**Hand-over after the visit to the robot-kit dealer**

The dealer sells bare vehicles to people who build teaching and demonstration robots and add their own arm, crane or camera. He wants a tracked robot chassis shaped like a forest tractor. It has a cab with seat and door beside an opening hood, a low load deck behind and a tow hook at each end.

- Volume: 200 a year.
- Size over everything: at most 550 mm long, 210 mm wide and 210 mm high. Mass: at most 3.5 kg with its battery, unloaded.
- Payload: 2 kg on the deck. The builders' equipment bolts down with six M3 screws on a 43 mm circle.
- Driving, fully loaded: at least 0.25 m/s, up a 20° ramp, and turning on the spot on a hard floor.
- It crosses cables and sticks 8 mm thick, loaded or empty, without a hard knock to the payload.
- Battery: the dealer's own six-cell NiMH pack, 7.2 V and 3000 mAh, 135 x 47 x 25 mm, with an XT30 plug. Running power is 26 W, for at least 40 minutes. Changing the pack may take four screws at most. It must also charge in place.
- The hooks take rings of 3 mm wire and must not let go by themselves.
- Control is by Wi-Fi. The vehicle stops driving when the signal is lost, and a jammed track must not burn out a motor.
- Fingers must stay clear of moving gears when the hood is open.
- Use is on dry floors and dry paths, with dust but no rain. Students will take it apart again and again.

This is a premium product: sturdiness and repair come before price, though the dealer will compare.

We would build it in our own sheet-metal and small-parts shop. There is no money for moulds or press dies at this volume, and two people assemble at a bench.

---

**What the loads come to**

I budget 3 kg for the vehicle. With 2 kg on the deck it weighs 49 N. Taking rolling resistance as a tenth of the weight, the 20° ramp needs 49 x (0.342 + 0.094) = 21 N, or 10.7 N per track. Turning on the spot may need more, so the drive is sized after the layout.

**Fitting two drives between the tracks**

1. **A narrow hull with the body above the tracks.** The hull is 80 mm wide and the tracks are 40 mm wide, with centres 132 mm apart. Cab and hood stand on a base plate over the hull and reach out over the tracks. The battery lies low behind the drives, under the deck.

2. **The motors lie crosswise and pass each other.** Each is 27.7 mm in diameter and 32.6 mm long. End to end they need 65 mm, but only 42 mm lies between the motor plates. Widening hull and body by 23 mm would take the 191 mm vehicle to 214 mm, over the limit. One motor behind the other would need two different gear trains. I put one 15 mm above its first gear shaft and the other 15 mm below. That leaves 2.3 mm between the cases, and only the motor plates differ.

3. **Three spur stages, 54 to 1.** The ratio is 47/13 x 45/12 x 48/12 = 54.2. A 360-size motor gives 7 mN m at about 10,000 rpm, so the sprocket has 0.007 x 54.2 x 0.85 = 0.32 N m.
   - Ramp: 10.7 N x 17.4 mm pitch radius = 0.19 N m.
   - Turning, at a floor friction of 0.6, with the wheels on average 80 mm ahead of or behind the middle: 0.6 x 49 x 0.08 = 2.4 N m, or 18 N per track. With rolling resistance that is 20 N and 0.35 N m, a little over the rated torque for the length of a turn.
   - Speed: 184 rpm x 12 teeth x 9 mm = 0.33 m/s.

4. **Structure for a stalled track.** At the current limit the sprocket gives 0.96 N m, so the taut strand pulls 55 N. On the 6 mm output shaft, 26 mm beyond its bush, that is 1.4 N m and about 70 MPa in bending, which C45 steel (yield about 340 MPa) carries. Round the idler both strands are taut: 110 N, or 2.9 N m at the hull, so its standoff has a 14 mm foot. The axle is clamped in a slot, and a jack screw moves it 5 mm either way to tension the track.

**Crossing an 8 mm cable**

5. **Eight wheels on separate sprung arms.** Rigid wheels pass the whole step to the hull. Wheels paired on a rocker still pass on half, 4 mm. Each wheel therefore has its own trailing arm, which lets it rise 10.3 mm before a rubber sleeve stops it and drop 4.9 mm.

6. **Two spring rates.** Motors, cab and hood load the front: of the 2.6 kg above the suspension, each front wheel carries 4.7 N and each rear wheel 1.7 N. Springs that only balanced this at the height drawn would let the rearmost wheels sit about 8 mm up with 2 kg over the screw circle, some 2 mm from the rubber. Stiffer rear springs alone would make the empty vehicle stand tail-high, so all eight are stiffer: 17 coils in front and 18 behind, or 4.2 and 4.0 N/mm. At the height drawn they are stretched by 6.4 and 5.3 mm and pull 27 and 21 N at a 7.3 mm lever. The axle is 21 mm back, so the wheels there carry 9.4 and 7.3 N. At the rubber a front spring pulls 48 N, which bends its hooks to about 1250 MPa; spring-hard stainless wire of some 1800 MPa bears that once. The hooks' fatigue life over many cables must be worked out before release. Both springs have the same wire, coil diameter and hooks and differ in coil count.

7. **Spread pivot bearings.** Two flanged ball bearings stand 10.5 mm apart in a milled block whose spigot passes through the hull side. With the whole 5 kg on one pair of wheels while steering, the outer one takes about 120 N of the 225 N it bears.

**A body that comes apart**

8. **Folded aluminium panels and screws.** Castings or mouldings need tools that 200 a year cannot pay for. Most hull sheet is 2 mm and most body sheet 1.5 mm. Clinch nuts take the screws in many panel joints, because threads cut in sheet this thin would soon wear. A guard covers the high motor's pinion under the hood. Open ends, 10.5 mm high, would stop a 12 mm finger but not a small child's. A folded flap therefore closes each end down to the base plate, and a lip on it hangs beside the motor plate, so that no finger gets in beside the motor.

9. **Deck and hooks.** The deck rests on six pillars. A 4 mm ring on it carries the six M3 threads on the 43 mm circle. Each hook has a sprung jaw: a ring pushes it inward to enter but cannot push it outward.

**Power, radio and leads**

10. **A current limit for each motor.** Two motors draw 2 x 1.8 A x 7.2 V = 26 W. The driver board limits each to 4.6 A, so the supply carries at most 9.3 A through a 10 A fuse. A resettable fuse for each motor, on the board, cuts off a jammed track. The supply plug has a 5 mm pitch and the motor plugs 3.96 mm, so they cannot be swapped.

11. **The receiver sits in the open cab**, where the metal shields it least. Its cable drops through a grommet to the board. The charging leads rise under the right drive's open gears, so a tie holds them down to the floor.

**Making**

- Panels: 5052 sheet, laser cut and folded, with an inside bend radius of one thickness.
- Cross bars, pillars, hood rail and tension blocks: sawn 6061 bar, drilled and tapped in jigs.
- Wheel discs, idlers and hubs: turned 6061. Pivot blocks and hinge leaves: milled 6061.
- Swing arms, sprocket plates, hook plates and window frames: laser-cut 6061, with precise holes or counterbores added afterwards.
- Gears: hobbed, in C45 with brass motor pinions. The 12-tooth pinion shafts are case-hardened and ground.
- Gearbox plates: laser-cut steel with bush seats reamed in a jig, which fixes the gear centres.
- Springs: coiled stainless wire.
- Bought: motors, link tracks, bearings, bushes, battery, receiver, switch, door hinge and screws.

**Assembly and service**

1. Build and test each drive on the bench.
2. Fit cross bars, board, battery clamp, pillars, charging socket and hooks to the floor, and tie down the charging leads.
3. Add the hull sides with their arms and wheels, then the idlers and nose plate.
4. Slide the drives down their slots, low motor first. Fit covers, sprockets and top bars.
5. Build cab and hood on the base plate, screw it on and plug in the receiver.
6. Fit the deck, then the battery from below. Two screws hold its hatch.
7. Lay on the tracks, close each with its last pin and tension it. Hang the hood lid.

**Check against the brief**

- Size: met, 490 x 191 x 186 mm (of 550 x 210 x 210) over hooks, hinge and screw heads at the height drawn. Empty, the vehicle stands up to 4.9 mm higher, 191 mm at most.
- Mass: about 3 kg by budget; to be weighed.
- Volume: met without moulds or press dies.
- Payload: the screw circle is met; the deck under 2 kg is to be tested.
- Speed: met by calculation, 0.33 m/s against 0.25.
- Ramp: torque met, 0.19 of 0.32 N m; the tracks' grip is in doubt. It takes a friction of tan 20° = 0.36, and bare acetal gives some 0.2 to 0.35 on a smooth floor, so the links need rubber pads, not in the model yet, and then a test.
- Turning: to be tested. At a friction of 0.6 it needs 0.35 N m, just over the rated 0.32, though the drive gives up to 0.96 for a moment. If motor or fuse overheats in repeated turns, the ratio must rise to 60 to 1, for 0.36 N m at 0.30 m/s.
- 8 mm cables: room to rise met by calculation. With 2 kg over the screw circle, the wheels of each side carry 1.6, 5.6, 6.5 and 8.9 N from the nose back, 22.6 N in all. The rearmost then sit 1.2 mm up, where the spring gives 23 N x 8.3 / 21.4 = 8.9 N, and keep 9 mm of rise before the rubber. With the load at the middle of the deck every wheel keeps about 12 mm, and empty about 14 mm. The stiffer springs lift the hull more at each cable, but no wheel strikes its rubber. The jolt isn't shown. Empty, the springs hold the rear wheels on metal droop stops with 2.4 N against the 1.7 N carried, so the tail takes most of the step; if that knocks, the stops need rubber, or the rear springs less preload and a higher rate, which keeps the room to rise under load.
- Power and run time: 26 W; 3.0 Ah / 3.7 A = 49 minutes against 40, met.
- Pack: met, two screws of the four allowed to change it, and a socket under the nose to charge it.
- Hooks: made for 3 mm rings; snap action to be tested.
- Signal loss: the receiver stops the drives; to be tested. There is no brake, so the vehicle may roll on a ramp. At the bench, the receiver's failsafe is set to hold both control lines of each bridge high, which shorts the motors and slows rolling to a creep. Without supply nothing shorts them, so the instructions warn that the vehicle can roll when it is switched off or its pack runs flat, and call for a chock on ramps. Whether that will do, or a parking brake is needed, must be asked of the dealer.
- Jammed track: to be tested on the first board by stalling one track. The current must level at 4.6 A, and the fuse must then cut it off.
- Fingers: met, for a small child's finger too. The gaps left between the guard, its flaps and the motor plate are about 3 mm at most.
- Dust: the gears are greased but not sealed, so they need inspection; if a dusty run wears them, the open gearbox edges need covers.
- Repeated dismantling: clinch nuts suit it. Threads cut in aluminium will wear first, so bars, pillars and deck ring need steel thread inserts, still to be drawn, and the many screw sizes slow the work.
- Cost: not costed. Thirty-six ball bearings and eight sprung arms weigh on it.

design.py (build123d, millimetres) builds the pieces and their assembly, and ends with product, the parts list, where each made piece names the folder of its shop programs. Its other words: bodies: what moves as one, the first standing still; joins: how the copies of a body hold; joints: a tree, each at 0 in the pose drawn; stops: copies that meet at the end of a range; couples: gears, screws, belts and cables; rolls: how it runs on the floor; springs: their two ends; cables: drawn only; order: each copy with the way it comes from, and how far; show: about six seconds of the product at work; along: threaded on before the wire is fixed; carries: the load of its use; yearly: how many are made in a year; spec: the ratings, loads, sizes and flows of such a product; drives: what moves each axis; tools: tool points with their payload. Part 1 of 3:

FILE: design.py
"""Tracked skidder chassis. The nose points to -y; the cab stands on +x, the driver's left."""
from collections import defaultdict
from contextlib import contextmanager
from math import acos, atan, atan2, cos, degrees, dist, hypot, radians, sin, sqrt, tan

from build123d import *


UP, DOWN, FRONT, BACK, LEFT, RIGHT = (Vector(v) for v in ((0, 0, 1), (0, 0, -1), (0, -1, 0), (0, 1, 0), (1, 0, 0), (-1, 0, 0)))
SIDES = {"right": -1, "left": 1}
STANDING = (Align.CENTER, Align.CENTER, Align.MIN)


def polar(centre, radius, angle):
    return centre[0] + radius * cos(radians(angle)), centre[1] + radius * sin(radians(angle))


def circle_of(radius, count, start=0):
    return [polar((0, 0), radius, start + 360 * k / count) for k in range(count)]


def corner_angle(a, b, opposite):
    """The angle between the sides a and b of a triangle."""
    return degrees(acos((a * a + b * b - opposite * opposite) / (2 * a * b)))


# Fasteners and bearings
CLEAR = {2: 2.4, 2.5: 2.9, 3: 3.4, 4: 4.5}
PITCH = {2: 0.4, 2.5: 0.45, 3: 0.5, 4: 0.7}
CAP_HEAD = {2: (3.8, 1.5), 2.5: (4.5, 2), 3: (5.5, 2.5), 4: (7, 3)}  # ISO 4762: head, key
NUT = {2: (4, 1.6), 2.5: (5, 2), 3: (5.5, 2.4), 4: (7, 3.2)}  # ISO 4032: across flats, height
CLINCH = {3: (4.2, 6.3, 1.5), 4: (5.4, 7.9, 2)}  # self-clinching nut: hole, body, height
CLINCH_HOLE, WASHER_T, DOWEL = CLINCH[3][0], 0.5, (2, 6)
BEARING_BORE, BEARING_D, BEARING_W, INNER_RING_D, SHOULDER_D = 4, 9, 4, 5.6, 7.6  # bearing 684
SEAT_D = BEARING_D - 0.01  # N7, for an outer ring that turns
BEARING_FLANGE, SHIM = (10.3, 1), 1  # bearing F684, and the shim rings beside it
GROMMET_HOLE, GROMMET_BORE = 12, 9  # the receiver's plug goes through

# Hull
HULL_T, BODY_T = 2, 1.5  # inside bend radius: one thickness
HULL_X, FLOOR_Z, HULL_TOP, DECK_Z, TAIL_Y, TAIL_TOP = 40, 28, 74, 73, 416, 60
INSIDE_X, FLOOR_TOP = HULL_X - HULL_T, FLOOR_Z + HULL_T
NOSE_LEAN, NOSE_FOOT, NOSE_LENGTH = 25, (31.2, 29), 45  # the foot of its inner face
NOSE = Plane((0, *NOSE_FOOT), LEFT, (0, -cos(radians(NOSE_LEAN)), -sin(radians(NOSE_LEAN))))
TAB_X = 32
NOSE_SCREWS = [(s * TAB_X, v) for s in (-1, 1) for v in (14.5, 27.5)]
LIP_SCREWS = [(s * 20, 9) for s in (-1, 1)]
TAIL_SCREW_Z, SWITCH_Z, SWITCH_CUTOUT = 54.5, 46, (19.2, 12.9)
BAR, BAR_SCREW_X = 8, (-24, 0, 24)
FLOOR_SCREW_X, BASE_SCREW_X = BAR_SCREW_X[::2], BAR_SCREW_X[:2]
FLOOR_BARS, TOP_BARS = (120, 225, 370), (36, 118)
FLOOR_BAR_Z, TOP_BAR_Z = FLOOR_TOP + BAR / 2, HULL_TOP - BAR / 2
DECK_Y, SKIRT_Z, SKIRT_ROW_Z, DECK_SLOPE = (127, 386), 55, 61, 24
SKIRT_SCREWS, SKIRT_HOLES = (203, 222, 235, 376), (257, 267, 316, 325, 344, 357)
DECK_POSTS = [(s * 29, y) for s in (-1, 1) for y in (233, 327, 346)]
FOLD_SLOTS = ((206, 6), (348, 4), (359, 8))  # through the deck's folds: y, length
DECK_PILLAR, PILLAR_D, PILLAR_THREAD, PILLAR_HOLE = DECK_Z - BODY_T - FLOOR_TOP, 6, 8, 10
DECK_SLOTS = [(s * 29, y) for s in (-1, 1) for y in (256, 300)] + [(s * 13, 296) for s in (-1, 1)]
DECK_HOLES = [(s * 31, y) for s in (-1, 1) for y in (150, 185, 379)]
RING_Y, RING_D, RING_BORE, RING_T, RING_LIFT = 360, 58, 37, 4, 3
RING_SCREWS = circle_of(24, 6)
RING_MOUNTS = circle_of(21.5, 6, 30)  # free M3 threads for what is mounted on it

# Running gear
TRACK_X, TRACK_W, LINK, KNUCKLE_R, GROUSER = 66, 40, 9, 1.6, 2.4
WHEEL_Y, WHEEL_Z, WHEEL_D, WHEEL_W = (105, 180, 265, 340), 30, 52, 12
WEB, BOSS_D, BOSS_H, DISH_D, GROOVE_D, GROOVE_W = 3.5, 24, 6.5, 43, 48, 1  # each disc, from the middle of the wheel
WINDOW_R, SPOKE_W, WINDOW_CORNER, SPOKES = (13, 20.5), 7, 2.2, 5
RIM_SCREWS, BOSS_SCREWS, WHEEL_PHASE = circle_of(18.3, SPOKES), circle_of(9.3, SPOKES), 110
PILOT_D, PILOT_H = 13, 1
WHEEL_SPACER, COLLAR_L, COLLAR_D = 2 * (BOSS_H - BEARING_W), 5, 9
ARM_T, ARM_AXLE = 3, (21, -7)
ARM_X = TRACK_X - BOSS_H - COLLAR_L - ARM_T
ARM_POSTS = ((12.5, 7.5), (-7, 12))  # from the pivot: the spring's post, which is the droop stop, and the bump stop
PIVOT_Y, PIVOT_Z = [y - ARM_AXLE[0] for y in WHEEL_Y], WHEEL_Z - ARM_AXLE[1]
BLOCK_D, BLOCK_EAR, BLOCK_EAR_D, BLOCK_SPIGOT_D, BLOCK_SPIGOT = 13, 9, 6, 11.2, 3
BLOCK_T = ARM_X - SHIM - BEARING_FLANGE[1] - HULL_X
# The bearings of a pivot stand 10.5 apart: 5 kg on one pair of wheels, while steering, loads the outer one with 120 N of the 225 N that it bears.
PIVOT_SPACER = BLOCK_T + BLOCK_SPIGOT - 2 * (BEARING_W - BEARING_FLANGE[1])
POST_D, POST_L, POST_GROOVE, POST_GROOVE_D, POST_GROOVE_W = 7, 10, (ARM_X - HULL_X) / 2, 4.4, 1.4  # the spring's hook lies below the post's rim
BUMP_D, BUMP_L = 10, 8  # the rubber sleeve on the bump stop
ARM_DROOP, ARM_LIFT = (round(degrees(atan(z / abs(y))) - corner_angle(hypot(y, z), BLOCK_EAR, (d + BLOCK_EAR_D) / 2), 1)
                       for (y, z), d in zip(ARM_POSTS, (POST_D, BUMP_D)))  # until a post meets an ear of the block
ANCHOR = (50.5, 8)  # the spring's other post, from the pivot
# Empty, the two front wheels of a side carry three quarters of the weight, so their springs have fewer coils: 27 N at the height drawn, against 21 N behind. With 2 kg on the deck every wheel keeps 8 mm of rise.
SPRING_D, SPRING_WIRE, SPRING_COILS = 6.7, 1.1, {"Front spring": 17, "Suspension spring": 18}
SPRING_HOOKS = (9.2, 9.2)  # from the coils to each crown: long enough for a hook's tip to pass a post's groove while the coils pass its rim
SPROCKET, TEETH, SPROCKET_D, SPROCKET_T, SPROCKET_PHASE = (49, 47), 12, 38.5, 2, 104
PITCH_R = LINK / 2 / sin(radians(180 / TEETH))
HUB_L, HUB_D, HUB_FLANGE, HUB_WAIST, HUB_SPIGOT, SET_SCREW_AT = 17, 22, 4, 13, 9, -2
HUB_SCREWS, HUB_BOLTS = circle_of(8.6, 3), circle_of(8.6, 3, 60)
PLATE_BORE, TOOTH_GAP_R = HUB_SPIGOT + 0.05, 3.6
HUB_DOWELS = [polar((0, 0), 9, 22 + turn) for turn in (0, 60)]  # they keep the teeth of the outer and the inner plate in line
PLATE_DOWEL_HOLE = DOWEL[0] + 0.1  # the spigot centres the plate; the dowel is tight in the hub and only clocks it
IDLER, IDLER_D, IDLER_T, IDLER_TRAVEL = (395, 39), 32, 5, 5
IDLER_SCREWS, IDLER_POST_D = circle_of(9, 3, 90), 5
IDLER_HUB_D, IDLER_PILOT_D, IDLER_PILOT_H = 12, 10, 1.5
STANDOFF_L, STANDOFF_D = TRACK_X - HUB_L / 2 - IDLER_T - HULL_X, 14
TENSIONER, JACK_Z = (12, 12, 16), IDLER[1] + 6

# Gearboxes
STAGES = ((0.5, 13, 47), (0.6, 12, 45), (0.6, 12, 48))  # module, pinion, wheel, from the motor on
SHIFT, BACKLASH, GEAR_W, TRAIN_SLOPE = 0.3, 0.05, 4, 22
CENTRES = [m * (a + b) / 2 for m, a, b in STAGES]
RATIOS = [b / a for m, a, b in STAGES]
SHAFT_2 = polar(SPROCKET, CENTRES[2], TRAIN_SLOPE)
SHAFT_1 = polar(SHAFT_2, CENTRES[1], TRAIN_SLOPE)
MOTOR_ANGLE = {"right": 90, "left": -90}  # one motor above its first wheel and one below, so that they pass each other
MOTOR_AT = {side: polar(SHAFT_1, CENTRES[0], angle) for side, angle in MOTOR_ANGLE.items()}
MOTOR_D, MOTOR_L, MOTOR_BOSS, MOTOR_SHAFT, MOTOR_HOLES = 27.7, 32.6, 10, 2.3, 17  # 360-size motor
GEARBOX_POSTS = ((46, 66), (63, 35), (98, 62))
PLATE_T, GEAR_ROOM, GEARBOX_POST_D, BUSH_FLANGE = 2, 13, 6, 0.5
ROOM_X = INSIDE_X - PLATE_T - GEAR_ROOM
SMALL_BUSH, LARGE_BUSH = (3, 5, 6.5, 2), (6, 8, 10, 4)  # bore, outside (sold r7, tight in H7), flange, length under the flange
RUNNING, PRESS, END_PLAY = 0.04, 0.03, 0.1
PINION_W, MOTOR_PINION_W, WHEEL_BORE, OUTPUT_BORE, OUTPUT_D, OUTPUT_COLLAR, FLAT = 5.8, 5.5, 5, 7, 6, 9, 0.5
PINION_BORE, MOTOR_PILOT, POST_HOLE, OUTPUT_PRESS = MOTOR_SHAFT - 0.02, MOTOR_BOSS + 0.05, 3.1, 0.04
SHAFT_END = TRACK_X + HUB_L / 2 + SPROCKET_T
POST_SEAT, POST_SPIGOT = 5, PLATE_T - 0.2
DRIVE_SLOT, DRIVE_SLOT_L, COVER_Y = 70, 40, (32, 67.5)  # each drive slides into its hull side at this angle; a cover closes the slot, and ends ahead of the first arm's bump stop

# Hood and cab
BODY_X, CAB_X, CAB_LEFT, BACK_Y, BASE_TOP = 90, 20, 89, 126.5, HULL_TOP + HULL_T
HOOD_TOP, SEAM_Z, BROW_Y, ROOF_Z, GAP = 125, 102.5, 31.5, 183, 0.4
FACE_LEAN, SCREEN_LEAN = 8, 7
FACE = Plane((0, 0, 112), LEFT, (0, -cos(radians(FACE_LEAN)), -sin(radians(FACE_LEAN))))  # outside of the hood's front
APRON = FACE.offset(-1)
SCREEN = Plane((0, 0.9, ROOF_Z - 2 * BODY_T), LEFT, (0, -cos(radians(SCREEN_LEAN)), -sin(radians(SCREEN_LEAN))))
GRILLE_X, GRILLE_PITCH, GRILLE_SLOTS, GRILLE_SLOT = -33.5, 6.3, 8, (23, 3.2)
HOOD_FRONT_SCREWS, APRON_SCREWS = ((10.5, 108), (14.5, 87)), ((9.5, 106), (12, 89))
PARTITION_SCREWS = ((21, 102), (23, 89))  # through apron, cab wall and hood front, behind the apron's other flange
BACK_SCREW_Y, HOOD_BACK_SCREWS, CAB_BACK_SCREWS = 120, (89, 98), (106, 135)
BROW_SCREWS = ((-83.5, 12), (-83.5, 22.5))
SILL_SCREWS = [(-82.5, 27), (-82.5, 93)]
CAB_SILL_SCREWS = [(x, y) for x in (CAB_X + 7.5, CAB_LEFT - 7.5) for y in (22, 92)]
ROOF_SCREWS = [(55, BACK_SCREW_Y - 1), (CAB_LEFT - 8, 45), (CAB_LEFT - 8, 100)]
RAIL_Y, RAIL_W, RAIL_H, RAIL_SCREWS, BUFFER_H = (14.5, 124), 15, 5, (45, 100), 8
RAIL_TOP = HOOD_TOP - BODY_T - BUFFER_H
GUARD_X, GUARD_Y, GUARD_TOP, GUARD_SCREWS = -39.5, (63, 101), 88, ((-46, 70), (-46, 94))
LID_EDGE, BUFFERS, HANDLE_SCREWS, BLOCK_SCREWS = 17, ((9, 82), (8, 120)), ((3, 69), (0, 92)), ((CAB_X - RAIL_W / 2, 20), (-10, 14))
HINGE_Y, HINGE_OFF, LEAF_L, LEAF_H, LEAF_T, EAR_R, LEAF_SCREWS, LID_OPEN = 81, 5, 30, 11.5, 2, 3, ((-7.5, 6.5), (7.5, 6.5)), 100
FRAME_T, FRAME_LUG, FRAME_BORE = 3, 3.3, (4.2, 2)
SIDE_FRAME = dict(outline=[(17.5, 133, 3), (74.5, 133, 3), (74.5, 173, 3), (17.5, 173, 3)], screws=[(21, 136.5), (71, 136.5), (71, 169.5), (21, 169.5)],
                  window=[(24.5, 135.5), (43, 135.5), (48, 137), (71.3, 137), (71.3, 169.3), (24.5, 169.3)])
DOOR_FRAME = dict(outline=[(17.5, 125, 3), (74.5, 125, 3), (74.5, 167, 3), (17.5, 167, 3)], screws=[(21, 128.5), (71, 128.5), (71, 163.5), (21, 163.5)],
                  window=[(21.2, 128.7), (70.8, 128.7), (70.8, 163.3), (21.2, 163.3)])
QUARTER_FRAME = dict(outline=[(88, 133.5, 3), (115.4, 133.5, 2), (115.4, 155, 8), (109.8, 174, 2), (88, 174, 3)], screws=[(91.5, 137), (112.1, 146.7), (91.5, 170.5)],
                     window=[(91.3, 137), (112.3, 137), (112.3, 155), (107.6, 170.8), (91.3, 170.8)])
SCREEN_T, SCREEN_SCREWS = 4, [(x, y) for y in (-11.5, -21) for x in (CAB_X + 6, CAB_LEFT - 6)]
RIB_X, RIB_SIZE, RIB_SCREWS, RIB_GROOVE = 55.5, (54, 30, 5), ((-20.5, 6), (20.5, 6)), (2, 1.5)
RIB_ROWS = ((12, -29, -7), (12, 2, 5), (12, 17, 29), (8, -15, 15), (3.5, -15, 15), (-2, -22, 29), (-6.5, -29, 23), (-11, -22, 22))  # height, from, to
RIB_PANEL = APRON.shift_origin(APRON.from_local_coords((RIB_X, -19.5)))
DOOR_Y, DOOR_Z, DOOR_OPEN = (16, 80), (84, 173), 100
DOOR_HINGE_Z, DOOR_HINGE_L, DOOR_HINGE_SCREWS, DOOR_PIN = 104, 30, (-10, 10), 1.6
DOOR_HANDLE_SCREWS = ((22, 98), (32, 98))
SEAT_X, SEAT_Y, SEAT_Z, SEAT_RAKE, SEAT_W = (CAB_X + CAB_LEFT) / 2, 75, 106, 18, 23
SEAT_SCREWS = [(SEAT_X, 53), (SEAT_X, 66)]

# Hooks; the rear one is the front one turned about HOOK_MIDDLE
HOOK_MIDDLE, HOOK_T, HOOK_LIFT, LATCH_T, LATCH_LIFT = 224, 4, 9, 3, 1.5
TONGUE_SCREWS, HOOK_SCREWS = ((-7, 46), (7, 46)), ((-8, 13.5), (8, 13.5))
LATCH_PIVOT, HOOK_PEG, HOOK_GUARD = (2, 1.5), (-11.3, -2.3), (-3, -13.5)
SLEEVE_D, SLEEVE_BORE, SLEEVE_L, SLEEVE_FLANGE_D, LATCH_SLEEVE_L = 5, 3.1, 4.2, 7, LATCH_LIFT + LATCH_T + 0.2
TAIL_L, TAIL_R, EYE_D = 11.5, 2.8, 2  # the latch's tail
TAIL_SHUT, TAIL_OPEN = (degrees(atan2(y - LATCH_PIVOT[1], x - LATCH_PIVOT[0])) + way * corner_angle(TAIL_L, dist((x, y), LATCH_PIVOT), TAIL_R + CAP_HEAD[3][0] / 2)
                        for (x, y), way in zip(HOOK_SCREWS, (-1, 1)))  # where it meets the two screw heads
LATCH_EYE, LATCH_OPEN = polar(LATCH_PIVOT, TAIL_L, TAIL_SHUT), round(TAIL_SHUT - TAIL_OPEN, 1)
LATCH_SPRING_D, LATCH_SPRING_WIRE, LATCH_SPRING_COILS, LATCH_SPRING_HOOKS = 5, 0.6, 10, (5, 4.4)
PEG_GAP = WASHER_T + LATCH_SPRING_WIRE + 0.1  # under the peg's head, for the spring's loop

# Electrics
BATTERY_Y, BATTERY = 297.5, (47, 135, 25)
BATTERY_FRONT, BATTERY_END = BATTERY_Y - BATTERY[1] / 2, BATTERY_Y + BATTERY[1] / 2
BAY_X, BAYS = BATTERY[0] / 2 + 0.5, ((184, 220), (BATTERY_FRONT - 0.5, BATTERY_END + 0.5))  # in the floor: under fuse and plug, and round the pack
HATCH_X, HATCH_Y, HATCH_BARS = 26, (181.5, 375), FLOOR_BARS[1:]
CLAMP_Y, CLAMP_SCREW_X, PAD, PAD_SQUEEZE = 290, 32, (25, 15, 3), 1
CLAMP_Z = FLOOR_Z + BATTERY[2] + PAD[2] - PAD_SQUEEZE
XT30, OUTLET_PITCH = (10.2, 5.2), 5  # the section of an XT30 plug
OUTLET_Y, FUSE_Y, OUTLET_Z, OUTLET_H, FUSE_SIZE = 216, 192, 44, 16, (12, 7, 16)  # the battery's socket and the main fuse, on the right hull side
FLANGE_SCREWS = (-8.5, 8.5)
CLIP_RISE, SIDE_CLIP = 4, (160, 53)
TIE_AT, TIE_BASE, TIE_W, TIE_BORE = (-26, 96), 12.5, 2.5, 4.2  # it holds the charging leads down on the floor, clear of the right drive's gears
BOARD_Y, BOARD, BOARD_LIFT = 153, (48, 56, 1.6), 8
BOARD_SCREWS = [(x * 20, y * 24) for x in (-1, 1) for y in (-1, 1)]
BOARD_TOP = FLOOR_TOP + BOARD_LIFT + BOARD[2]
PLUGS = {"right motor": (9, -22), "left motor": (-9, -22), "supply": (-10, 22), "receiver": (19.5, 10)}  # on the board
POWER_PITCH, POWER_PLUG, SIGNAL_PLUG = 3.96, (8, 8.5, 16.5), (5.8, 17.4, 9.8)  # JST VH and XH, mated
SUPPLY_PITCH, SUPPLY_PLUG = 5, (10, 8.5, 16.5)  # JST NV, mated: the supply's plug fits no motor's header, and no motor's plug fits this one
HEADERS = {"right motor": ("Power connector", POWER_PITCH, POWER_PLUG), "left motor": ("Power connector", POWER_PITCH, POWER_PLUG),
           "supply": ("Supply connector", SUPPLY_PITCH, SUPPLY_PLUG), "receiver": ("Signal connector", None, SIGNAL_PLUG)}  # piece, pitch of its two poles, size
SOCKET, SOCKET_SIZE, SOCKET_SCREWS, SOCKET_OUTLET, SOCKET_SPIGOT = (-30, 59.5), (13, 35, 6.5), ((-30, 56), (-30, 64)), (-27, 72), 6
RECEIVER, RECEIVER_SCREWS, CAB_GROMMET = (58, 108), ((43, 108), (73, 108)), (30, 106.5)
RECEIVER_H, RECEIVER_PLUG, RECEIVER_PLUG_AT = 10, (2.8, 7, 5), (-7, -1.5)  # JST SH


# ---------------------------------------------------------------- features that many pieces use

def shape(corners):
    """A face from corners (x, y) or (x, y, radius)."""
    with BuildSketch() as face:
        with BuildLine():
            Polyline(*[c[:2] for c in corners], close=True)
        make_face()
        for x, y, radius in (c for c in corners if len(c) == 3):
            fillet(face.vertices().sort_by_distance((x, y, 0))[0], radius)
    face = face.face()
    return face if face.normal_at().Z > 0 else -face


def rect(x0, x1, y0, y1, radius=None):
    return shape([(x, y, radius) if radius else (x, y) for x, y in ((x0, y0), (x1, y0), (x1, y1), (x0, y1))])


def wall(plane, face, thickness, mode=Mode.ADD):
    extrude(plane * face, amount=thickness, dir=plane.z_dir, mode=mode)


def holes(plane, points, d, depth):
    with Locations(plane), Locations(*points):
        Cylinder(d / 2, depth, align=STANDING, mode=Mode.SUBTRACT)


def slots(plane, points, length, width, depth, angle=0):
    with BuildSketch(plane) as cut:
        with Locations(*points):
            SlotOverall(length, width, rotation=angle)
    extrude(cut.sketch, amount=depth, mode=Mode.SUBTRACT)


def flange(plane, a, b, angle, t, reach=None, face=None):
    """Folds a flange from the edge a to b (metal on its left), toward the plane's normal if the angle is positive. Gives the flange's plane: x from b to a."""
    a, b, normal = plane.from_local_coords(a), plane.from_local_coords(b), plane.z_dir
    axis = Axis(a + normal * (2 * t if angle > 0 else -t), a - b if angle > 0 else b - a)
    revolve(Face(Wire.make_polygon([a, b, b + normal * t, a + normal * t])), axis, abs(angle))
    origin, tip = (Vector(Vertex(p).rotate(axis, abs(angle))) for p in (b, b + normal))
    folded, length = Plane(origin, a - b, tip - origin), (a - b).length
    wall(folded, face or shape([(0, 0), (length, 0), (length, reach, 1), (0, reach, 1)]), t)
    return folded


def turned(profile):
    """Revolves corners (radius, z) about Z."""
    revolve(Plane.XZ * shape(profile), Axis.Z)


def at_x(x):
    return Plane.YZ.offset(x)


def at_y(y):
    """Sketch x and y are the vehicle's x and z; the normal points forward."""
    return Plane.XZ.offset(-y)


def at_z(z):
    return Plane.XY.offset(z)


def behind(plane, up, depth):
    """(y, z) of a point that lies so far up a leaning front, and so deep behind it."""
    point = plane.from_local_coords((0, up, -depth))
    return point.Y, point.Z


# ---------------------------------------------------------------- hull

def make_hull_side_left():
    t, side, top = HULL_T, at_x(INSIDE_X), DECK_Z - 2 * BODY_T - 0.2
    tab, tail = [behind(NOSE, v, 2 * t) for v in (33, 9.5)], TAIL_Y - 3 * t
    nose = [behind(NOSE, v, d) for v, d in ((NOSE_LENGTH - 1, 0.2), (35, 0.2), (35, 5), (33, 5))] + tab + [behind(NOSE, v, d) for v, d in ((9.5, 5), (7.5, 5), (7.5, 0.2), (-1, 0.2))]
    outline = [(14, HULL_TOP), *nose, (34, FLOOR_Z), (TAIL_Y - t, FLOOR_Z, 2), (TAIL_Y - t, 38), (tail - 1, 38), (tail - 1, 40), (tail, 40), (tail, TAIL_TOP - 1),
               (DECK_Y[1], top), (DECK_Y[0] - 2.5, top), (DECK_Y[0] - 2.5, HULL_TOP)]
    with BuildPart() as piece:
        wall(side, shape(outline), t)
        flange(side, *tab, -90, t, 8.5)
        flange(side, (tail, 40), (tail, TAIL_TOP - 1), -90, t, 8.5)
        holes(side, [behind(NOSE, v, 5.8) for v in (34, 8.5)], 3.2, t)  # round ends of the reliefs
        holes(NOSE.offset(-t), NOSE_SCREWS[2:], CLINCH_HOLE, t)
        holes(at_y(TAIL_Y - t), [(TAB_X, JACK_Z)], CLEAR[3], t)
        holes(at_y(TAIL_Y - t), [(TAB_X, TAIL_SCREW_Z)], CLINCH_HOLE, t)
        holes(side, [(y, FLOOR_BAR_Z) for y in FLOOR_BARS] + [(y, TOP_BAR_Z) for y in TOP_BARS] + list(GEARBOX_POSTS), CLEAR[3], t)
        holes(side, [(y + s * BLOCK_EAR, PIVOT_Z) for y in PIVOT_Y for s in (-1, 1)] + [(y, SKIRT_ROW_Z) for y in SKIRT_HOLES], CLEAR[3], t)
        holes(side, [(y + ANCHOR[0], PIVOT_Z + ANCHOR[1]) for y in PIVOT_Y], CLEAR[2.5], t)
        holes(side, [(y, PIVOT_Z) for y in PIVOT_Y], BLOCK_SPIGOT_D + 0.2, t)
        holes(side, [(y, SKIRT_ROW_Z) for y in SKIRT_SCREWS], CLINCH_HOLE, t)
        holes(side, [(y, OUTLET_Z + z) for y in (OUTLET_Y, FUSE_Y) for z in FLANGE_SCREWS], 2, t)
        slots(side, [polar(SPROCKET, DRIVE_SLOT_L / 2, DRIVE_SLOT)], DRIVE_SLOT_L + LARGE_BUSH[1] + 0.2, LARGE_BUSH[1] + 0.2, t, DRIVE_SLOT)
        slots(side, [IDLER], 2 * IDLER_TRAVEL + 4, 4.2, t)
    return piece.part


def make_hull_side_right():
    return mirror(make_hull_side_left(), Plane.YZ)


def make_drive_cover():
    """Closes and bridges the slot in a hull side. In the side view of the vehicle."""
    front, back = COVER_Y
    with BuildPart() as piece:
        wall(Plane.XY, shape([(front, 66, 1), (front, 46, 3), (42, FLOOR_TOP, 3), (back, FLOOR_TOP, 2), (back, HULL_TOP - 0.5, 2), (41, HULL_TOP - 0.5, 2), (41, 66, 1)]), BODY_T)
        holes(Plane.XY, GEARBOX_POSTS[:2], CLEAR[3], BODY_T)
        holes(Plane.XY, [SPROCKET], OUTPUT_D + 1, BODY_T)
    return piece.part


def make_floor():
    """Floor, tail plate and the lip behind the nose in one"""
    t, floor, half, lip = HULL_T, at_z(FLOOR_Z), INSIDE_X - GAP, 26.5
    front = NOSE_FOOT[0] + (NOSE_FOOT[1] - FLOOR_Z) * tan(radians(NOSE_LEAN)) + 2 * t * tan(radians(90 - NOSE_LEAN) / 2)
    back = TAIL_Y - 2 * t
    with BuildPart() as piece:
        wall(floor, shape([(-half, front + 1), (-lip, front + 1), (-lip, front), (lip, front), (lip, front + 1), (half, front + 1), (half, back), (-half, back)]), t)
        flange(floor, (-lip, front), (lip, front), 90 - NOSE_LEAN, t, 14)
        flange(floor, (half, back), (-half, back), 90, t, TAIL_TOP - FLOOR_Z - 2 * t)
        holes(NOSE.offset(-t), LIP_SCREWS, CLINCH[4][0], t)
        holes(at_y(TAIL_Y), [(s * TAB_X, z) for s in (-1, 1) for z in (JACK_Z, TAIL_SCREW_Z)], CLEAR[3], t)
        wall(at_y(TAIL_Y), Pos(0, SWITCH_Z) * Face.make_rect(*SWITCH_CUTOUT), t, Mode.SUBTRACT)  # 19 x 13 rocker switch
        for ends in BAYS:
            wall(floor, rect(-BAY_X, BAY_X, *ends, 1), t, Mode.SUBTRACT)
        holes(floor, [(x, y) for x in FLOOR_SCREW_X for y in FLOOR_BARS] + [(0, y) for y in HATCH_BARS] + DECK_POSTS + [(s * CLAMP_SCREW_X, CLAMP_Y) for s in (-1, 1)], CLEAR[3], t)
        holes(floor, [(x, BOARD_Y + y) for x, y in BOARD_SCREWS] + [p for x, y in TONGUE_SCREWS for p in ((x, y), (-x, 2 * HOOK_MIDDLE - y))], CLEAR[3], t)
        holes(floor, SOCKET_SCREWS, 2, t)
        holes(floor, [SOCKET_OUTLET], SOCKET_SPIGOT + 0.2, t)
    return piece.part


def make_battery_hatch():
    """Two screws take it off the belly: the pack lies on it, and its plug and the main fuse are above it"""
    with BuildPart() as piece:
        wall(Plane.XY, rect(-HATCH_X, HATCH_X, *HATCH_Y, 1), HULL_T)
        slots(Plane.XY, [(x + 2 * (1 if x > 0 else -1), y) for x in FLOOR_SCREW_X for y in HATCH_BARS], 10.5, 6.5, HULL_T)  # round the floor's screws
        holes(Plane.XY, [(0, y) for y in HATCH_BARS], CLEAR[3], HULL_T)
    return piece.part


def make_nose_plate():
    with BuildPart() as piece:
        wall(Plane.XY, rect(-INSIDE_X, INSIDE_X, 0, NOSE_LENGTH, 1), HULL_T)
        holes(Plane.XY, NOSE_SCREWS, CLEAR[3], HULL_T)
        holes(Plane.XY, LIP_SCREWS, CLEAR[4], HULL_T)
    return piece.part


BAR_THREAD, BAR_HOLE = 7, 9


def make_cross_bar():
    with BuildPart() as piece:
        Box(2 * INSIDE_X, BAR, BAR)
        holes(at_z(-BAR / 2), [(x, 0) for x in BAR_SCREW_X], 3, BAR)
        for x in (-INSIDE_X, INSIDE_X - BAR_HOLE):
            holes(at_x(x), [(0, 0)], 3, BAR_HOLE)
    return piece.part


def make_deck_pillar():
    with BuildPart() as piece:
        Cylinder(PILLAR_D / 2, DECK_PILLAR, align=STANDING)
        for z in (0, DECK_PILLAR - PILLAR_HOLE):
            holes(at_z(z), [(0, 0)], 3, PILLAR_HOLE)
    return piece.part


def make_deck():
    t, deck = BODY_T, at_z(DECK_Z - BODY_T)
    half, flap, (front, back) = HULL_X - t, INSIDE_X - 0.5, DECK_Y
    with BuildPart() as piece:
        wall(deck, shape([(-half, front), (half, front), (half, back - 2), (flap, back - 2), (flap, back), (-flap, back), (-flap, back - 2), (-half, back - 2)]), t)
        flange(deck, (half, front), (half, back - 2), -90, t, DECK_Z - 2 * t - SKIRT_Z)
        flange(deck, (-half, back - 2), (-half, front), -90, t, DECK_Z - 2 * t - SKIRT_Z)
        flange(deck, (flap, back), (-flap, back), -DECK_SLOPE, t, 25)
        holes(at_x(-HULL_X - t), [(y, SKIRT_ROW_Z) for y in SKIRT_SCREWS + SKIRT_HOLES], CLEAR[3], 2 * (HULL_X + t))
        holes(deck, DECK_POSTS + DECK_HOLES + [(x, RING_Y + y) for x, y in RING_SCREWS], CLEAR[3], t)
        holes(deck, [(0, RING_Y)], 20, t)
        for y, length in FOLD_SLOTS:
            with Locations(*[(s * HULL_X, y, DECK_Z - t) for s in (-1, 1)]):
                Box(2 * t, length, 2 * t, mode=Mode.SUBTRACT)
        slots(deck, DECK_SLOTS, 18, 4, t, 90)
    return piece.part


def make_deck_ring():
    with BuildPart() as piece:
        with BuildSketch():
            Circle(RING_D / 2)
            Circle(RING_BORE / 2, mode=Mode.SUBTRACT)
            with Locations(*circle_of(RING_D / 2 + 2, len(RING_SCREWS), 30)):
                Circle(5, mode=Mode.SUBTRACT)
        extrude(amount=RING_T)
        holes(Plane.XY, RING_SCREWS + RING_MOUNTS, 3, RING_T)
    return piece.part


# ---------------------------------------------------------------- wheels and suspension

def wheel_window():
    """The window between the first two spokes."""
    with BuildSketch() as window:
        Circle(WINDOW_R[1])
        Circle(WINDOW_R[0], mode=Mode.SUBTRACT)
        with PolarLocations(WHEEL_D / 4, SPOKES):
            Rectangle(WHEEL_D / 2, SPOKE_W, mode=Mode.SUBTRACT)
        fillet(window.vertices(), WINDOW_CORNER)
    return window.faces().sort_by_distance(polar((0, 0), WINDOW_R[1], 180 / SPOKES))[0]


DISH_BEVEL = 2


def wheel_disc(pilot, screw_d):
    """z = 0 is the middle of the wheel; pilot: the corners of its spigot or recess."""
    r, face, seat = WHEEL_D / 2, WHEEL_W / 2, BOSS_H - BEARING_W
    with BuildPart() as piece:
        turned([*pilot, (GROOVE_D / 2, 0), (GROOVE_D / 2, GROOVE_W), (r - 0.3, GROOVE_W), (r, GROOVE_W + 0.3), (r, face - 0.3), (r - 0.3, face),
                (DISH_D / 2 + DISH_BEVEL, face), (DISH_D / 2, face - DISH_BEVEL), (DISH_D / 2, WEB), (BOSS_D / 2, WEB), (BOSS_D / 2, BOSS_H),
                (SEAT_D / 2 + 0.3, BOSS_H), (SEAT_D / 2, BOSS_H - 0.3), (SEAT_D / 2, seat), (SHOULDER_D / 2, seat)])  # seat of bearing 684
        window = wheel_window()
        for k in range(SPOKES):
            wall(Plane.XY, Rot(Z=360 * k / SPOKES) * window, WEB, Mode.SUBTRACT)
        holes(Plane.XY, RIM_SCREWS + BOSS_SCREWS, screw_d, BOSS_H)
    return piece.part


def make_outer_wheel_disc():
    r, deep = PILOT_D / 2, PILOT_H + 0.2
    return wheel_disc([(SHOULDER_D / 2, deep), (r, deep), (r, 0.3), (r + 0.3, 0)], CLEAR[2.5])


def make_inner_wheel_disc():
    r = (PILOT_D - RUNNING) / 2
    return wheel_disc([(SHOULDER_D / 2, -PILOT_H), (r - 0.3, -PILOT_H), (r, 0.3 - PILOT_H), (r, 0)], 2.5)


def make_swing_arm():
    """The pivot is the origin; two lobes carry the posts."""
    (ax, ay), (spring, stop) = ARM_AXLE, ARM_POSTS
    with BuildPart() as piece:
        with BuildSketch():
            add(shape([(-7, -6, 6), (ax - 2, ay - 6, 5), (ax + 6.5, ay - 3.5, 5), (ax + 4.5, ay + 6, 4), (17.5, 4, 4), (21, 11, 1), (15.5, 10.5, 2), (12.5, 14.5, 1), (7.5, 10, 2), (4.5, 6.5, 3),
                       (-2, 6.5, 3), (-3, 15.8, 1), (-8.5, 15, 3), (-14, 14.5, 2), (-14, 5, 4)]))
        extrude(amount=ARM_T)
        holes(Plane.XY, [(0, 0)], 4.1, ARM_T)
        holes(Plane.XY, [ARM_AXLE], CLINCH[4][0], ARM_T)
        holes(Plane.XY, [spring, stop], CLEAR[2.5], ARM_T)
    return piece.part


def block_outline():
    with BuildSketch() as outline:
        Circle(BLOCK_D / 2)
        SlotCenterToCenter(2 * BLOCK_EAR, BLOCK_EAR_D)
        fillet([v for v in outline.vertices() if abs(hypot(v.X, v.Y) - BLOCK_D / 2) < 0.01 and abs(v.Y) > 1], 3.5)
    return outline.face()


def make_pivot_block():
    """Its spigot goes through the hull side; a flanged bearing F684 sits in each end of its bore"""
    with BuildPart() as piece:
        wall(Plane.XY, block_outline(), BLOCK_T)
        turned([(0, 0), (0, -BLOCK_SPIGOT), (BLOCK_SPIGOT_D / 2 - 0.3, -BLOCK_SPIGOT), (BLOCK_SPIGOT_D / 2, 0.3 - BLOCK_SPIGOT), (BLOCK_SPIGOT_D / 2, 0)])
        holes(at_z(-BLOCK_SPIGOT), [(0, 0)], SEAT_D, BLOCK_SPIGOT + BLOCK_T)
        chamfer(piece.edges().filter_by(GeomType.CIRCLE).filter_by(lambda e: abs(e.radius - SEAT_D / 2) < 0.01), 0.3)
        holes(Plane.XY, [(-BLOCK_EAR, 0), (BLOCK_EAR, 0)], 3, BLOCK_T)
    return piece.part


def tube_profile(d, bore, length, edge=0.2):
    return [(bore / 2, 0), (d / 2 - edge, 0), (d / 2, edge), (d / 2, length - edge), (d / 2 - edge, length), (bore / 2, length)]


def tube(d, bore, length):
    with BuildPart() as piece:
        turned(tube_profile(d, bore, length))
    return piece.part


def make_spring_post():
    with BuildPart() as piece:
        turned(tube_profile(POST_D, 2.5, POST_L))
        near, far = POST_GROOVE - POST_GROOVE_W / 2, POST_GROOVE + POST_GROOVE_W / 2
        revolve(Plane.XZ * rect(POST_GROOVE_D / 2, POST_D, near, far), Axis.Z, mode=Mode.SUBTRACT)
    return piece.part


SPACER_D, SPACER_BORE, SPACER_NOSE, SPACER_PLAY = 6, 4.1, 0.5, 0.3  # they touch the inner rings only
IDLER_SPACER = HUB_L + 2 * (IDLER_T - BEARING_W)


def bearing_spacer(room, length):
    """Between two inner rings; its belt keeps it in line in the room round it until the axle is in"""
    end = [(SPACER_BORE / 2, 0), (SPACER_D / 2, 0), (SPACER_D / 2, SPACER_NOSE), (round(room - SPACER_PLAY, 1) / 2, SPACER_NOSE)]
    with BuildPart() as piece:
        turned(end + [(r, length - z) for r, z in reversed(end)])
    return piece.part


def make_pivot_spacer():
    return bearing_spacer(BEARING_D, PIVOT_SPACER)


def make_wheel_spacer():
    return bearing_spacer(SHOULDER_D, WHEEL_SPACER)


def make_idler_spacer():
    return bearing_spacer(SHOULDER_D, IDLER_SPACER)


def spring_ends(side, pivot_y):
    """The ends of a suspension spring, over its hooks, which bear on the far sides of the posts' grooves."""
    a, b = (Vector(side * (HULL_X + POST_GROOVE), pivot_y + y, PIVOT_Z + z) for y, z in (ARM_POSTS[0], ANCHOR))
    way = (b - a).normalized() * (POST_GROOVE_D / 2 + SPRING_WIRE)
    return a - way, b + way


def free_length(wire, coils, hooks):
    """Of a close-wound tension spring, over its hooks."""
    return (coils + 1) * wire + sum(hooks)


def coil(d, wire, hooks, ends, side_loop=False):
    """A tension spring as fitted, along z; its coils are drawn as a tube"""
    length, r, (start, hook_l) = (ends[1] - ends[0]).length, (d - wire) / 2, hooks
    with BuildPart() as piece:
        turned([(d / 2 - wire, start), (d / 2, start), (d / 2, length - hook_l), (d / 2 - wire, length - hook_l)])
        for root, crown, way in [(length - hook_l, length, 1)] + [(start, 0, -1)] * (not side_loop):
            middle = crown - way * d / 2
            with BuildLine(Plane.XZ) as path:
                Line((r, root - way * wire), (r, middle))
                ThreePointArc((r, middle), (0, middle + way * r), (-r, middle))
            with BuildSketch(Plane((r, 0, root - way * wire))):
                Circle(0.49 * wire)
            sweep(path=path.line)
        if side_loop:
            with Locations(Plane((-r, 0, d / 2), z_dir=LEFT)):
                Torus(r, 0.49 * wire)
            with Locations((-r, 0, d)):
                Cylinder(0.4 * wire, wire)
    return piece.part


def make_suspension_spring():
    return coil(SPRING_D, SPRING_WIRE, SPRING_HOOKS, spring_ends(1, 0))


def make_front_spring():
    return coil(SPRING_D, SPRING_WIRE, SPRING_HOOKS, spring_ends(1, 0))


IDLER_PILOT_R = (IDLER_PILOT_D - RUNNING) / 2
IDLER_PILOT = [(IDLER_PILOT_R - 0.3, -IDLER_PILOT_H), (IDLER_PILOT_R, 0.3 - IDLER_PILOT_H), (IDLER_PILOT_R, 0)]
IDLER_HOLES, IDLER_HOLE_D = circle_of(10.5, 3, 30), 6


def make_idler_disc():
    r, seat = IDLER_D / 2, IDLER_T - BEARING_W
    with BuildPart() as piece:
        turned([(SHOULDER_D / 2, -IDLER_PILOT_H), *IDLER_PILOT, (r - 0.5, 0), (r, 0.5), (r, IDLER_T - 0.5), (r - 0.5, IDLER_T), (SEAT_D / 2 + 0.3, IDLER_T), (SEAT_D / 2, IDLER_T - 0.3), (SEAT_D / 2, seat), (SHOULDER_D / 2, seat)])
        holes(Plane.XY, IDLER_SCREWS, CLEAR[2.5], IDLER_T)
        holes(Plane.XY, IDLER_HOLES, IDLER_HOLE_D, IDLER_T)
    return piece.part


def make_idler_post():
    return tube(IDLER_POST_D, 2.5, HUB_L)


def make_idler_hub():
    """The pilots of both discs sit in its bore, which keeps the two bearings in line"""
    with BuildPart() as piece:
        turned(tube_profile(IDLER_HUB_D, IDLER_PILOT_D, HUB_L))
    return piece.part


def standoff_profile(d, length):
    """A wide foot, and a nose that touches an inner ring only."""
    nose, cone = 1, (d - SPACER_D) / 2
    return [(SPACER_BORE / 2, 0), (d / 2 - 0.3, 0), (d / 2, 0.3), (d / 2, length - nose - cone), (SPACER_D / 2, length - nose), (SPACER_D / 2, length), (SPACER_BORE / 2, length)]


def make_idler_standoff():
    with BuildPart() as piece:
        turned(standoff_profile(STANDOFF_D, STANDOFF_L))
    return piece.part


def make_axle_collar():
    with BuildPart() as piece:
        turned(standoff_profile(COLLAR_D, COLLAR_L))
    return piece.part


TENSIONER_RISE = 2.5  # its middle, above the axle


def make_tension_block():
    """The idler's axle screws into it and the jack screw draws it back"""
    with BuildPart() as piece:
        with Locations((0, 0, TENSIONER_RISE)):
            Box(*TENSIONER)
        holes(at_x(-TENSIONER[0] / 2), [(0, 0)], 4, TENSIONER[0])
        holes(at_y(TENSIONER[1] / 2), [(0, JACK_Z - IDLER[1])], 3, TENSIONER[1])
    return piece.part


# ---------------------------------------------------------------- sprockets and gearboxes

def make_sprocket_plate():
    with BuildPart() as piece:
        with BuildSketch() as teeth:
            Circle(SPROCKET_D / 2)
            with PolarLocations(PITCH_R + 1.1, TEETH):
                Circle(TOOTH_GAP_R, mode=Mode.SUBTRACT)
            fillet(teeth.vertices(), 0.5)
        extrude(amount=SPROCKET_T)
        with BuildSketch() as windows:
            with PolarLocations(0, len(HUB_BOLTS), 60):
                add(shape([(6.2, -2.2, 1.5), (11.5, -7, 1.5), (13.9, 0, 12), (11.5, 7, 1.5), (6.2, 2.2, 1.5)]))
        extrude(amount=SPROCKET_T, mode=Mode.SUBTRACT)
        holes(Plane.XY, [(0, 0)], PLATE_BORE, SPROCKET_T)
        holes(Plane.XY, HUB_DOWELS[:1], PLATE_DOWEL_HOLE, SPROCKET_T)
        holes(Plane.XY, HUB_SCREWS, CLEAR[2.5], SPROCKET_T)
    return piece.part


def make_sprocket_hub():
    """A spool between the two toothed plates; z = 0 is the middle of the track."""
    half, spigot = HUB_L / 2, HUB_SPIGOT / 2
    end = [(HUB_WAIST / 2, half - HUB_FLANGE), (HUB_D / 2, half - HUB_FLANGE), (HUB_D / 2, half - 0.3), (HUB_D / 2 - 0.3, half), (spigot, half),
           (spigot, half + SPROCKET_T - 0.3), (spigot - 0.3, half + SPROCKET_T), (OUTPUT_D / 2, half + SPROCKET_T)]
    with BuildPart() as piece:
        turned([(r, -z) for r, z in reversed(end)] + end)
        holes(at_z(half - HUB_FLANGE), HUB_SCREWS, 2.5, HUB_FLANGE)
        holes(at_z(-half), HUB_BOLTS, CLEAR[2.5], HUB_L)
        for dowel, z in zip(HUB_DOWELS, (half - HUB_FLANGE, -half)):
            holes(at_z(z), [dowel], DOWEL[0], HUB_FLANGE)
        holes(at_y(HUB_WAIST / 2), [(0, SET_SCREW_AT)], 3, HUB_WAIST)
    return piece.part


def tip_radius(module, teeth, shift):
    return module * (teeth / 2 + 1 + shift)


def gear_outline(module, teeth, shift):
    """Involute teeth of 20 degrees; one stands on +x."""
    involute = lambda angle: tan(angle) - angle
    pressure, pitch, tip = radians(20), module * teeth / 2, tip_radius(module, teeth, shift)
    base, root = pitch * cos(pressure), tip - 2.25 * module
    thick = module * (radians(90) + 2 * shift * tan(pressure)) - BACKLASH
    half = lambda r: degrees(thick / 2 / pitch + involute(pressure) - involute(acos(min(base / r, 1))))
    low = max(base, root)
    point = lambda r, s, k=0: polar((0, 0), r, 360 * k / teeth + s * half(r))
    with BuildLine() as tooth:
        for s in (-1, 1):
            ThreePointArc(point(low, s), point((low + tip) / 2, s), point(tip, s))
            if low > root:
                Line(point(root, s), point(low, s))
        RadiusArc(point(tip, -1), point(tip, 1), -tip)
        RadiusArc(point(root, 1), point(root, -1, 1), -root)
    return Face(Wire([edge.rotate(Axis.Z, 360 * k / teeth) for k in range(teeth) for edge in tooth.edges()]))


def gear(module, teeth, shift, bore, width):
    with BuildPart() as piece:
        wall(Plane.XY, gear_outline(module, teeth, shift), width)
        holes(Plane.XY, [(0, 0)], bore, width)
    return piece.part


def make_motor_pinion():
    return gear(*STAGES[0][:2], SHIFT, PINION_BORE, MOTOR_PINION_W)


def make_first_wheel():
    return gear(STAGES[0][0], STAGES[0][2], -SHIFT, WHEEL_BORE, GEAR_W)


def make_second_wheel():
    return gear(STAGES[1][0], STAGES[1][2], -SHIFT, WHEEL_BORE, GEAR_W)


def make_output_wheel():
    return gear(STAGES[2][0], STAGES[2][2], -SHIFT, OUTPUT_BORE, GEAR_W)


# Gear shafts are drawn from the inner face of a gearbox plate, z = 0.
THRUST, PINION_AT, COLLAR_AT = BUSH_FLANGE + END_PLAY, 6, 5.5
JOURNAL_R, JOURNAL_END, SEAT_R = (SMALL_BUSH[0] - RUNNING) / 2, 0.2 - PLATE_T, (WHEEL_BORE + PRESS) / 2


def make_pinion_shaft():
    end = [(0, JOURNAL_END), (JOURNAL_R - 0.3, JOURNAL_END), (JOURNAL_R, JOURNAL_END + 0.3), (JOURNAL_R, THRUST), (SEAT_R - 0.3, THRUST), (SEAT_R, THRUST + 0.3)]
    with BuildPart() as piece:
        turned(end + [(r, GEAR_ROOM - z) for r, z in reversed(end)])
        wall(at_z(PINION_AT), gear_outline(*STAGES[1][:2], SHIFT), PINION_W)
    return piece.part


OUTPUT_L, OUTPUT_THREAD, OUTPUT_HOLE = SHAFT_END - ROOM_X, 7, 9
OUTPUT_R, OUTPUT_SEAT_R, FLAT_AT, FLAT_L = (OUTPUT_D - RUNNING) / 2, (OUTPUT_BORE + OUTPUT_PRESS) / 2, TRACK_X + SET_SCREW_AT - ROOM_X, 6

OUTPUT_PROFILE = [(0, -3), (OUTPUT_R - 0.3, -3), (OUTPUT_R, -2.7), (OUTPUT_R, THRUST), (OUTPUT_SEAT_R - 0.2, THRUST), (OUTPUT_SEAT_R, THRUST + 0.4), (OUTPUT_SEAT_R, COLLAR_AT),
                  (OUTPUT_COLLAR / 2, COLLAR_AT), (OUTPUT_COLLAR / 2, COLLAR_AT + 1), (OUTPUT_BORE / 2, COLLAR_AT + 1), (OUTPUT_BORE / 2, GEAR_ROOM - THRUST),
                  (OUTPUT_R, GEAR_ROOM - THRUST), (OUTPUT_R, OUTPUT_L - 0.3), (OUTPUT_R - 0.3, OUTPUT_L), (0, OUTPUT_L)]


def make_output_shaft():
    with BuildPart() as piece:
        turned(OUTPUT_PROFILE)
        holes(at_z(OUTPUT_L - OUTPUT_HOLE), [(0, 0)], 4, OUTPUT_HOLE)
        with Locations((0, OUTPUT_D - FLAT, FLAT_AT)):
            Box(OUTPUT_D, OUTPUT_D, FLAT_L, mode=Mode.SUBTRACT)
    return piece.part


def gearbox_plate(corners, motor=None):
    """In the side view of the vehicle: x rearward, y up."""
    with BuildPart() as piece:
        wall(Plane.XY, shape([(41.5, 70.5, 4), (41.5, 38, 6), (60, 30.5, 4), *corners]), PLATE_T)
        holes(Plane.XY, GEARBOX_POSTS, POST_HOLE if motor else POST_SEAT, PLATE_T)
        holes(Plane.XY, [SPROCKET], LARGE_BUSH[1], PLATE_T)
        holes(Plane.XY, [SHAFT_1, SHAFT_2], SMALL_BUSH[1], PLATE_T)
        if motor:
            holes(Plane.XY, [motor], MOTOR_PILOT, PLATE_T)
            holes(Plane.XY, [(motor[0] + s * MOTOR_HOLES / 2, motor[1]) for s in (-1, 1)], CLEAR[2.5], PLATE_T)
    return piece.part


def make_gearbox_plate():
    return gearbox_plate([(68, 30.5, 3), (68, 46, 5), (103, 55, 4), (103, 67, 4)])


def make_low_motor_plate():
    return gearbox_plate([(92, 34, 6), (103, 55, 4), (103, 67, 4)], MOTOR_AT["left"])


def make_high_motor_plate():
    return gearbox_plate([(68, 30.5, 3), (103, 55, 4), (103, 67, 4), (96, 70.5, 3), (94, 85, 6), (69, 85, 6), (67, 70.5, 3)], MOTOR_AT["right"])


POST_SPIGOT_R = (POST_SEAT + PRESS) / 2
POST_PROFILE = [(1.5, -POST_SPIGOT), (POST_SPIGOT_R - 0.2, -POST_SPIGOT), (POST_SPIGOT_R, 0.3 - POST_SPIGOT), (POST_SPIGOT_R, 0), (GEARBOX_POST_D / 2, 0), *tube_profile(GEARBOX_POST_D, 3, GEAR_ROOM)[3:]]


def make_gearbox_post():
    """Pressed into the outer plate, so that the drive holds together outside the hull."""
    with BuildPart() as piece:
        turned(POST_PROFILE)
    return piece.part


# ---------------------------------------------------------------- hood

def make_base_plate():
    with BuildPart() as piece:
        wall(Plane.XY, rect(1 - BODY_X, CAB_LEFT - 1, 14, BACK_Y - BODY_T - 0.2, 2), HULL_T)
        wall(Plane.XY, rect(-36, CAB_X - 1.5, 62, 102, 4), HULL_T, Mode.SUBTRACT)  # round the high motor
        holes(Plane.XY, [(x, y) for x in BASE_SCREW_X for y in TOP_BARS] + SILL_SCREWS + CAB_SILL_SCREWS + SEAT_SCREWS + list(GUARD_SCREWS), CLEAR[3], HULL_T)
        holes(Plane.XY, BLOCK_SCREWS[:1], 6.5, HULL_T)  # the way to the screw under the rail
        holes(Plane.XY, RECEIVER_SCREWS, CLEAR[2.5], HULL_T)
        holes(Plane.XY, [CAB_GROMMET], GROMMET_HOLE, HULL_T)
    return piece.part


def make_gear_guard():
    """Keeps a finger from the high motor's pinion while the lid is open; a flap closes each end, and its lip hangs beside the motor plate"""
    t, web, (front, back) = BODY_T, at_x(GUARD_X), GUARD_Y
    foot, top = BASE_TOP + 2 * t, GUARD_TOP - 2 * t
    end, edge, drop = back - front, -ROOM_X - 0.6 - GUARD_X - 4 * t, top - BASE_TOP - GAP  # the lips clear the motor plate by 0.6
    lip = [(0, 0), (6, 0), (6, 1), (14, 1), (14, 7, 1), (0, 7, 1)]  # it reaches down through the base plate's opening
    with BuildPart() as piece:
        wall(web, rect(front, back, foot, top), t)
        flange(web, (front, foot), (back, foot), -90, t, 10)
        roof = flange(web, (back, top), (front, top), 90, t, 15)
        flap = flange(roof, (0, edge), (0, 1), 90, t, drop)
        flange(flap, (edge - 1, 1), (edge - 1, 7), 90, t, face=shape([(6 - x, *rest) for x, *rest in lip]))
        flap = flange(roof, (end, 1), (end, edge), 90, t, drop)
        flange(flap, (0, 7), (0, 1), 90, t, face=shape(lip))
        holes(at_z(BASE_TOP), GUARD_SCREWS, CLINCH_HOLE, t)
    return piece.part


def leaf_screws(way):
    """(y, z) of the screws of the upper (1) or lower (-1) hinge leaf."""
    return [(HINGE_Y + way * LEAF_T / 2 + along, SEAM_Z + way * up) for along, up in LEAF_SCREWS]


def make_hood_side():
    t, side = BODY_T, at_x(-BODY_X)
    foot, top, seam, post = BASE_TOP + 2 * t, HOOD_TOP - 3 * t, SEAM_Z - GAP / 2, BROW_Y - GAP / 2
    with BuildPart() as piece:
        wall(side, shape([(14, foot), (BACK_Y - 2, foot), (BACK_Y - 2, foot + 1), (BACK_Y, foot + 1), (BACK_Y, seam), (post + 5.5, seam), (post, seam + 5), (post, top), (7.5, top), (7.5, 96)]), t)
        flange(side, (14, foot), (BACK_Y - 2, foot), 90, t, 9)
        flange(side, (post, top), (7.5, top), 90, t, 8)
        holes(side, list(HOOD_FRONT_SCREWS) + [(BACK_SCREW_Y, z) for z in HOOD_BACK_SCREWS] + leaf_screws(-1), CLEAR[3], t)
        holes(at_z(BASE_TOP), SILL_SCREWS, CLINCH_HOLE, t)
        holes(at_z(HOOD_TOP - 2 * t), BROW_SCREWS, CLINCH_HOLE, t)
    return piece.part


def make_hood_front():
    t, face = BODY_T, FACE.offset(-BODY_T)
    right, left, top, foot = 3 * t - BODY_X, CAB_X - 2 * t, 0.5, -37.5
    with BuildPart() as piece:
        wall(face, rect(right, left, foot, top), t)
        flange(face, (right, top - 1), (right, foot + 5), -90, t, 13)
        length = top - foot - 6
        flange(face, (left, foot + 5), (left, top - 1), -90, t, face=shape([(0, 0), (length, 0), (length, 22, 1), (7, 22, 1), (7, 10.5, 1), (0, 10.5, 1)]))  # stepped under the rail
        flange(face, (left, top), (right, top), -90, t, 5)
        flange(face, (right, foot), (left, foot), -90, t, 4.5)
        slots(face, [(GRILLE_X + k * GRILLE_PITCH, -22.3) for k in range(GRILLE_SLOTS)], *GRILLE_SLOT, t, 90)
        holes(at_x(t - BODY_X), HOOD_FRONT_SCREWS, CLINCH_HOLE, t)
        holes(at_x(CAB_X - t), PARTITION_SCREWS, CLINCH_HOLE, t)
    return piece.part


def make_hood_back():
    t, back = BODY_T, at_y(BACK_Y)
    right, left = 3 * t - BODY_X, CAB_X - 2 * t
    with BuildPart() as piece:
        wall(back, rect(right, left, HULL_TOP, HOOD_TOP - t - GAP), t)
        flange(back, (right, SEAM_Z), (right, 83), 90, t, 8)
        flange(back, (left, 83), (left, RAIL_TOP - RAIL_H - 0.5), 90, t, 8)
        holes(at_x(t - BODY_X), [(BACK_SCREW_Y, z) for z in HOOD_BACK_SCREWS], CLINCH_HOLE, t)
        holes(at_x(CAB_X - t), [(BACK_SCREW_Y, CAB_BACK_SCREWS[0])], CLEAR[3], t)
    return piece.part


def make_hood_brow():
    t, top = BODY_T, at_z(HOOD_TOP - BODY_T)
    right, left, front = 1.5 - BODY_X, CAB_X - GAP, 6.5
    with BuildPart() as piece:
        wall(top, rect(right, left, front, BROW_Y - GAP / 2), t)
        flange(top, (right, front), (left, front), -90, t, 5.5)
        for x in (-72, -6):  # slots through the fold
            with Locations((x, front - t, HOOD_TOP - t)):
                Box(9, 2 * t, 2 * t, mode=Mode.SUBTRACT)
        holes(top, BROW_SCREWS + BLOCK_SCREWS, CLEAR[3], t)
    return piece.part


def make_hood_lid():
    t, top = BODY_T, at_z(HOOD_TOP - BODY_T)
    right, front = 2 * t - BODY_X, BROW_Y + GAP / 2
    length, skirt = BACK_Y - front, HOOD_TOP - 2 * t - SEAM_Z - GAP / 2
    with BuildPart() as piece:
        wall(top, shape([(right, front), (LID_EDGE, front, 1), (LID_EDGE, BACK_Y, 1), (right, BACK_Y)]), t)
        flange(top, (right, BACK_Y), (right, front), -90, t, face=shape([(0, 0), (length, 0), (length, skirt), (5.3, skirt), (0, skirt - 4.8)]))
        holes(at_x(-BODY_X), leaf_screws(1), CLEAR[3], t)
        holes(top, BUFFERS + HANDLE_SCREWS[1:], CLEAR[3], t)
        holes(top, HANDLE_SCREWS[:1], CLEAR[4], t)
    return piece.part


LEAF_FOOT, HINGE_PIN_HOLE = 1.6, 3.1


def leaf_outline():
    """An ear, seen along the pivot: x out from the wall, y up. Its heel lies on the other leaf when the lid is open."""
    touch = polar((0, 0), EAR_R, LID_OPEN - 180)
    heel = polar(touch, 2.9, LID_OPEN - 90)
    with BuildSketch() as outline:
        with BuildLine():
            Polyline(touch, heel, (heel[0], 0.5), (LEAF_T + 0.5 - HINGE_OFF, LEAF_H), (-HINGE_OFF, LEAF_H), (-HINGE_OFF, LEAF_FOOT), polar((0, 0), EAR_R, 218))
            RadiusArc(polar((0, 0), EAR_R, 218), touch, -EAR_R)
        make_face()
    return outline.face()


def make_hinge_leaf():
    inner = LEAF_L - 2 * LEAF_T
    with BuildPart() as piece:
        wall(at_z(-LEAF_L / 2), leaf_outline(), LEAF_L)
        wall(at_z(-inner / 2), shape([(LEAF_T - HINGE_OFF, LEAF_H), (LEAF_T - HINGE_OFF, LEAF_FOOT), (-HINGE_OFF, LEAF_FOOT), (-HINGE_OFF, -4), (5, -4), (5, LEAF_H)]), inner, Mode.SUBTRACT)
        holes(at_z(-LEAF_L / 2), [(0, 0)], HINGE_PIN_HOLE, LEAF_L)
        holes(at_x(-HINGE_OFF), [(up, along) for along, up in LEAF_SCREWS], CLEAR[3], LEAF_T)
    return piece.part


HANDLE_T = 4


def make_lid_handle():
    with BuildPart() as piece:
        wall(Plane.XY, shape([(-2, 63, 1), (8, 63, 1), (8, 76, 2), (5, 80, 2), (5, 98, 3), (-5, 98, 3), (-5, 76, 1), (-2, 73, 1)]), HANDLE_T)
        holes(Plane.XY, HANDLE_SCREWS[:1], CLEAR[4], HANDLE_T)
        holes(Plane.XY, HANDLE_SCREWS[1:], 3, HANDLE_T)
    return piece.part
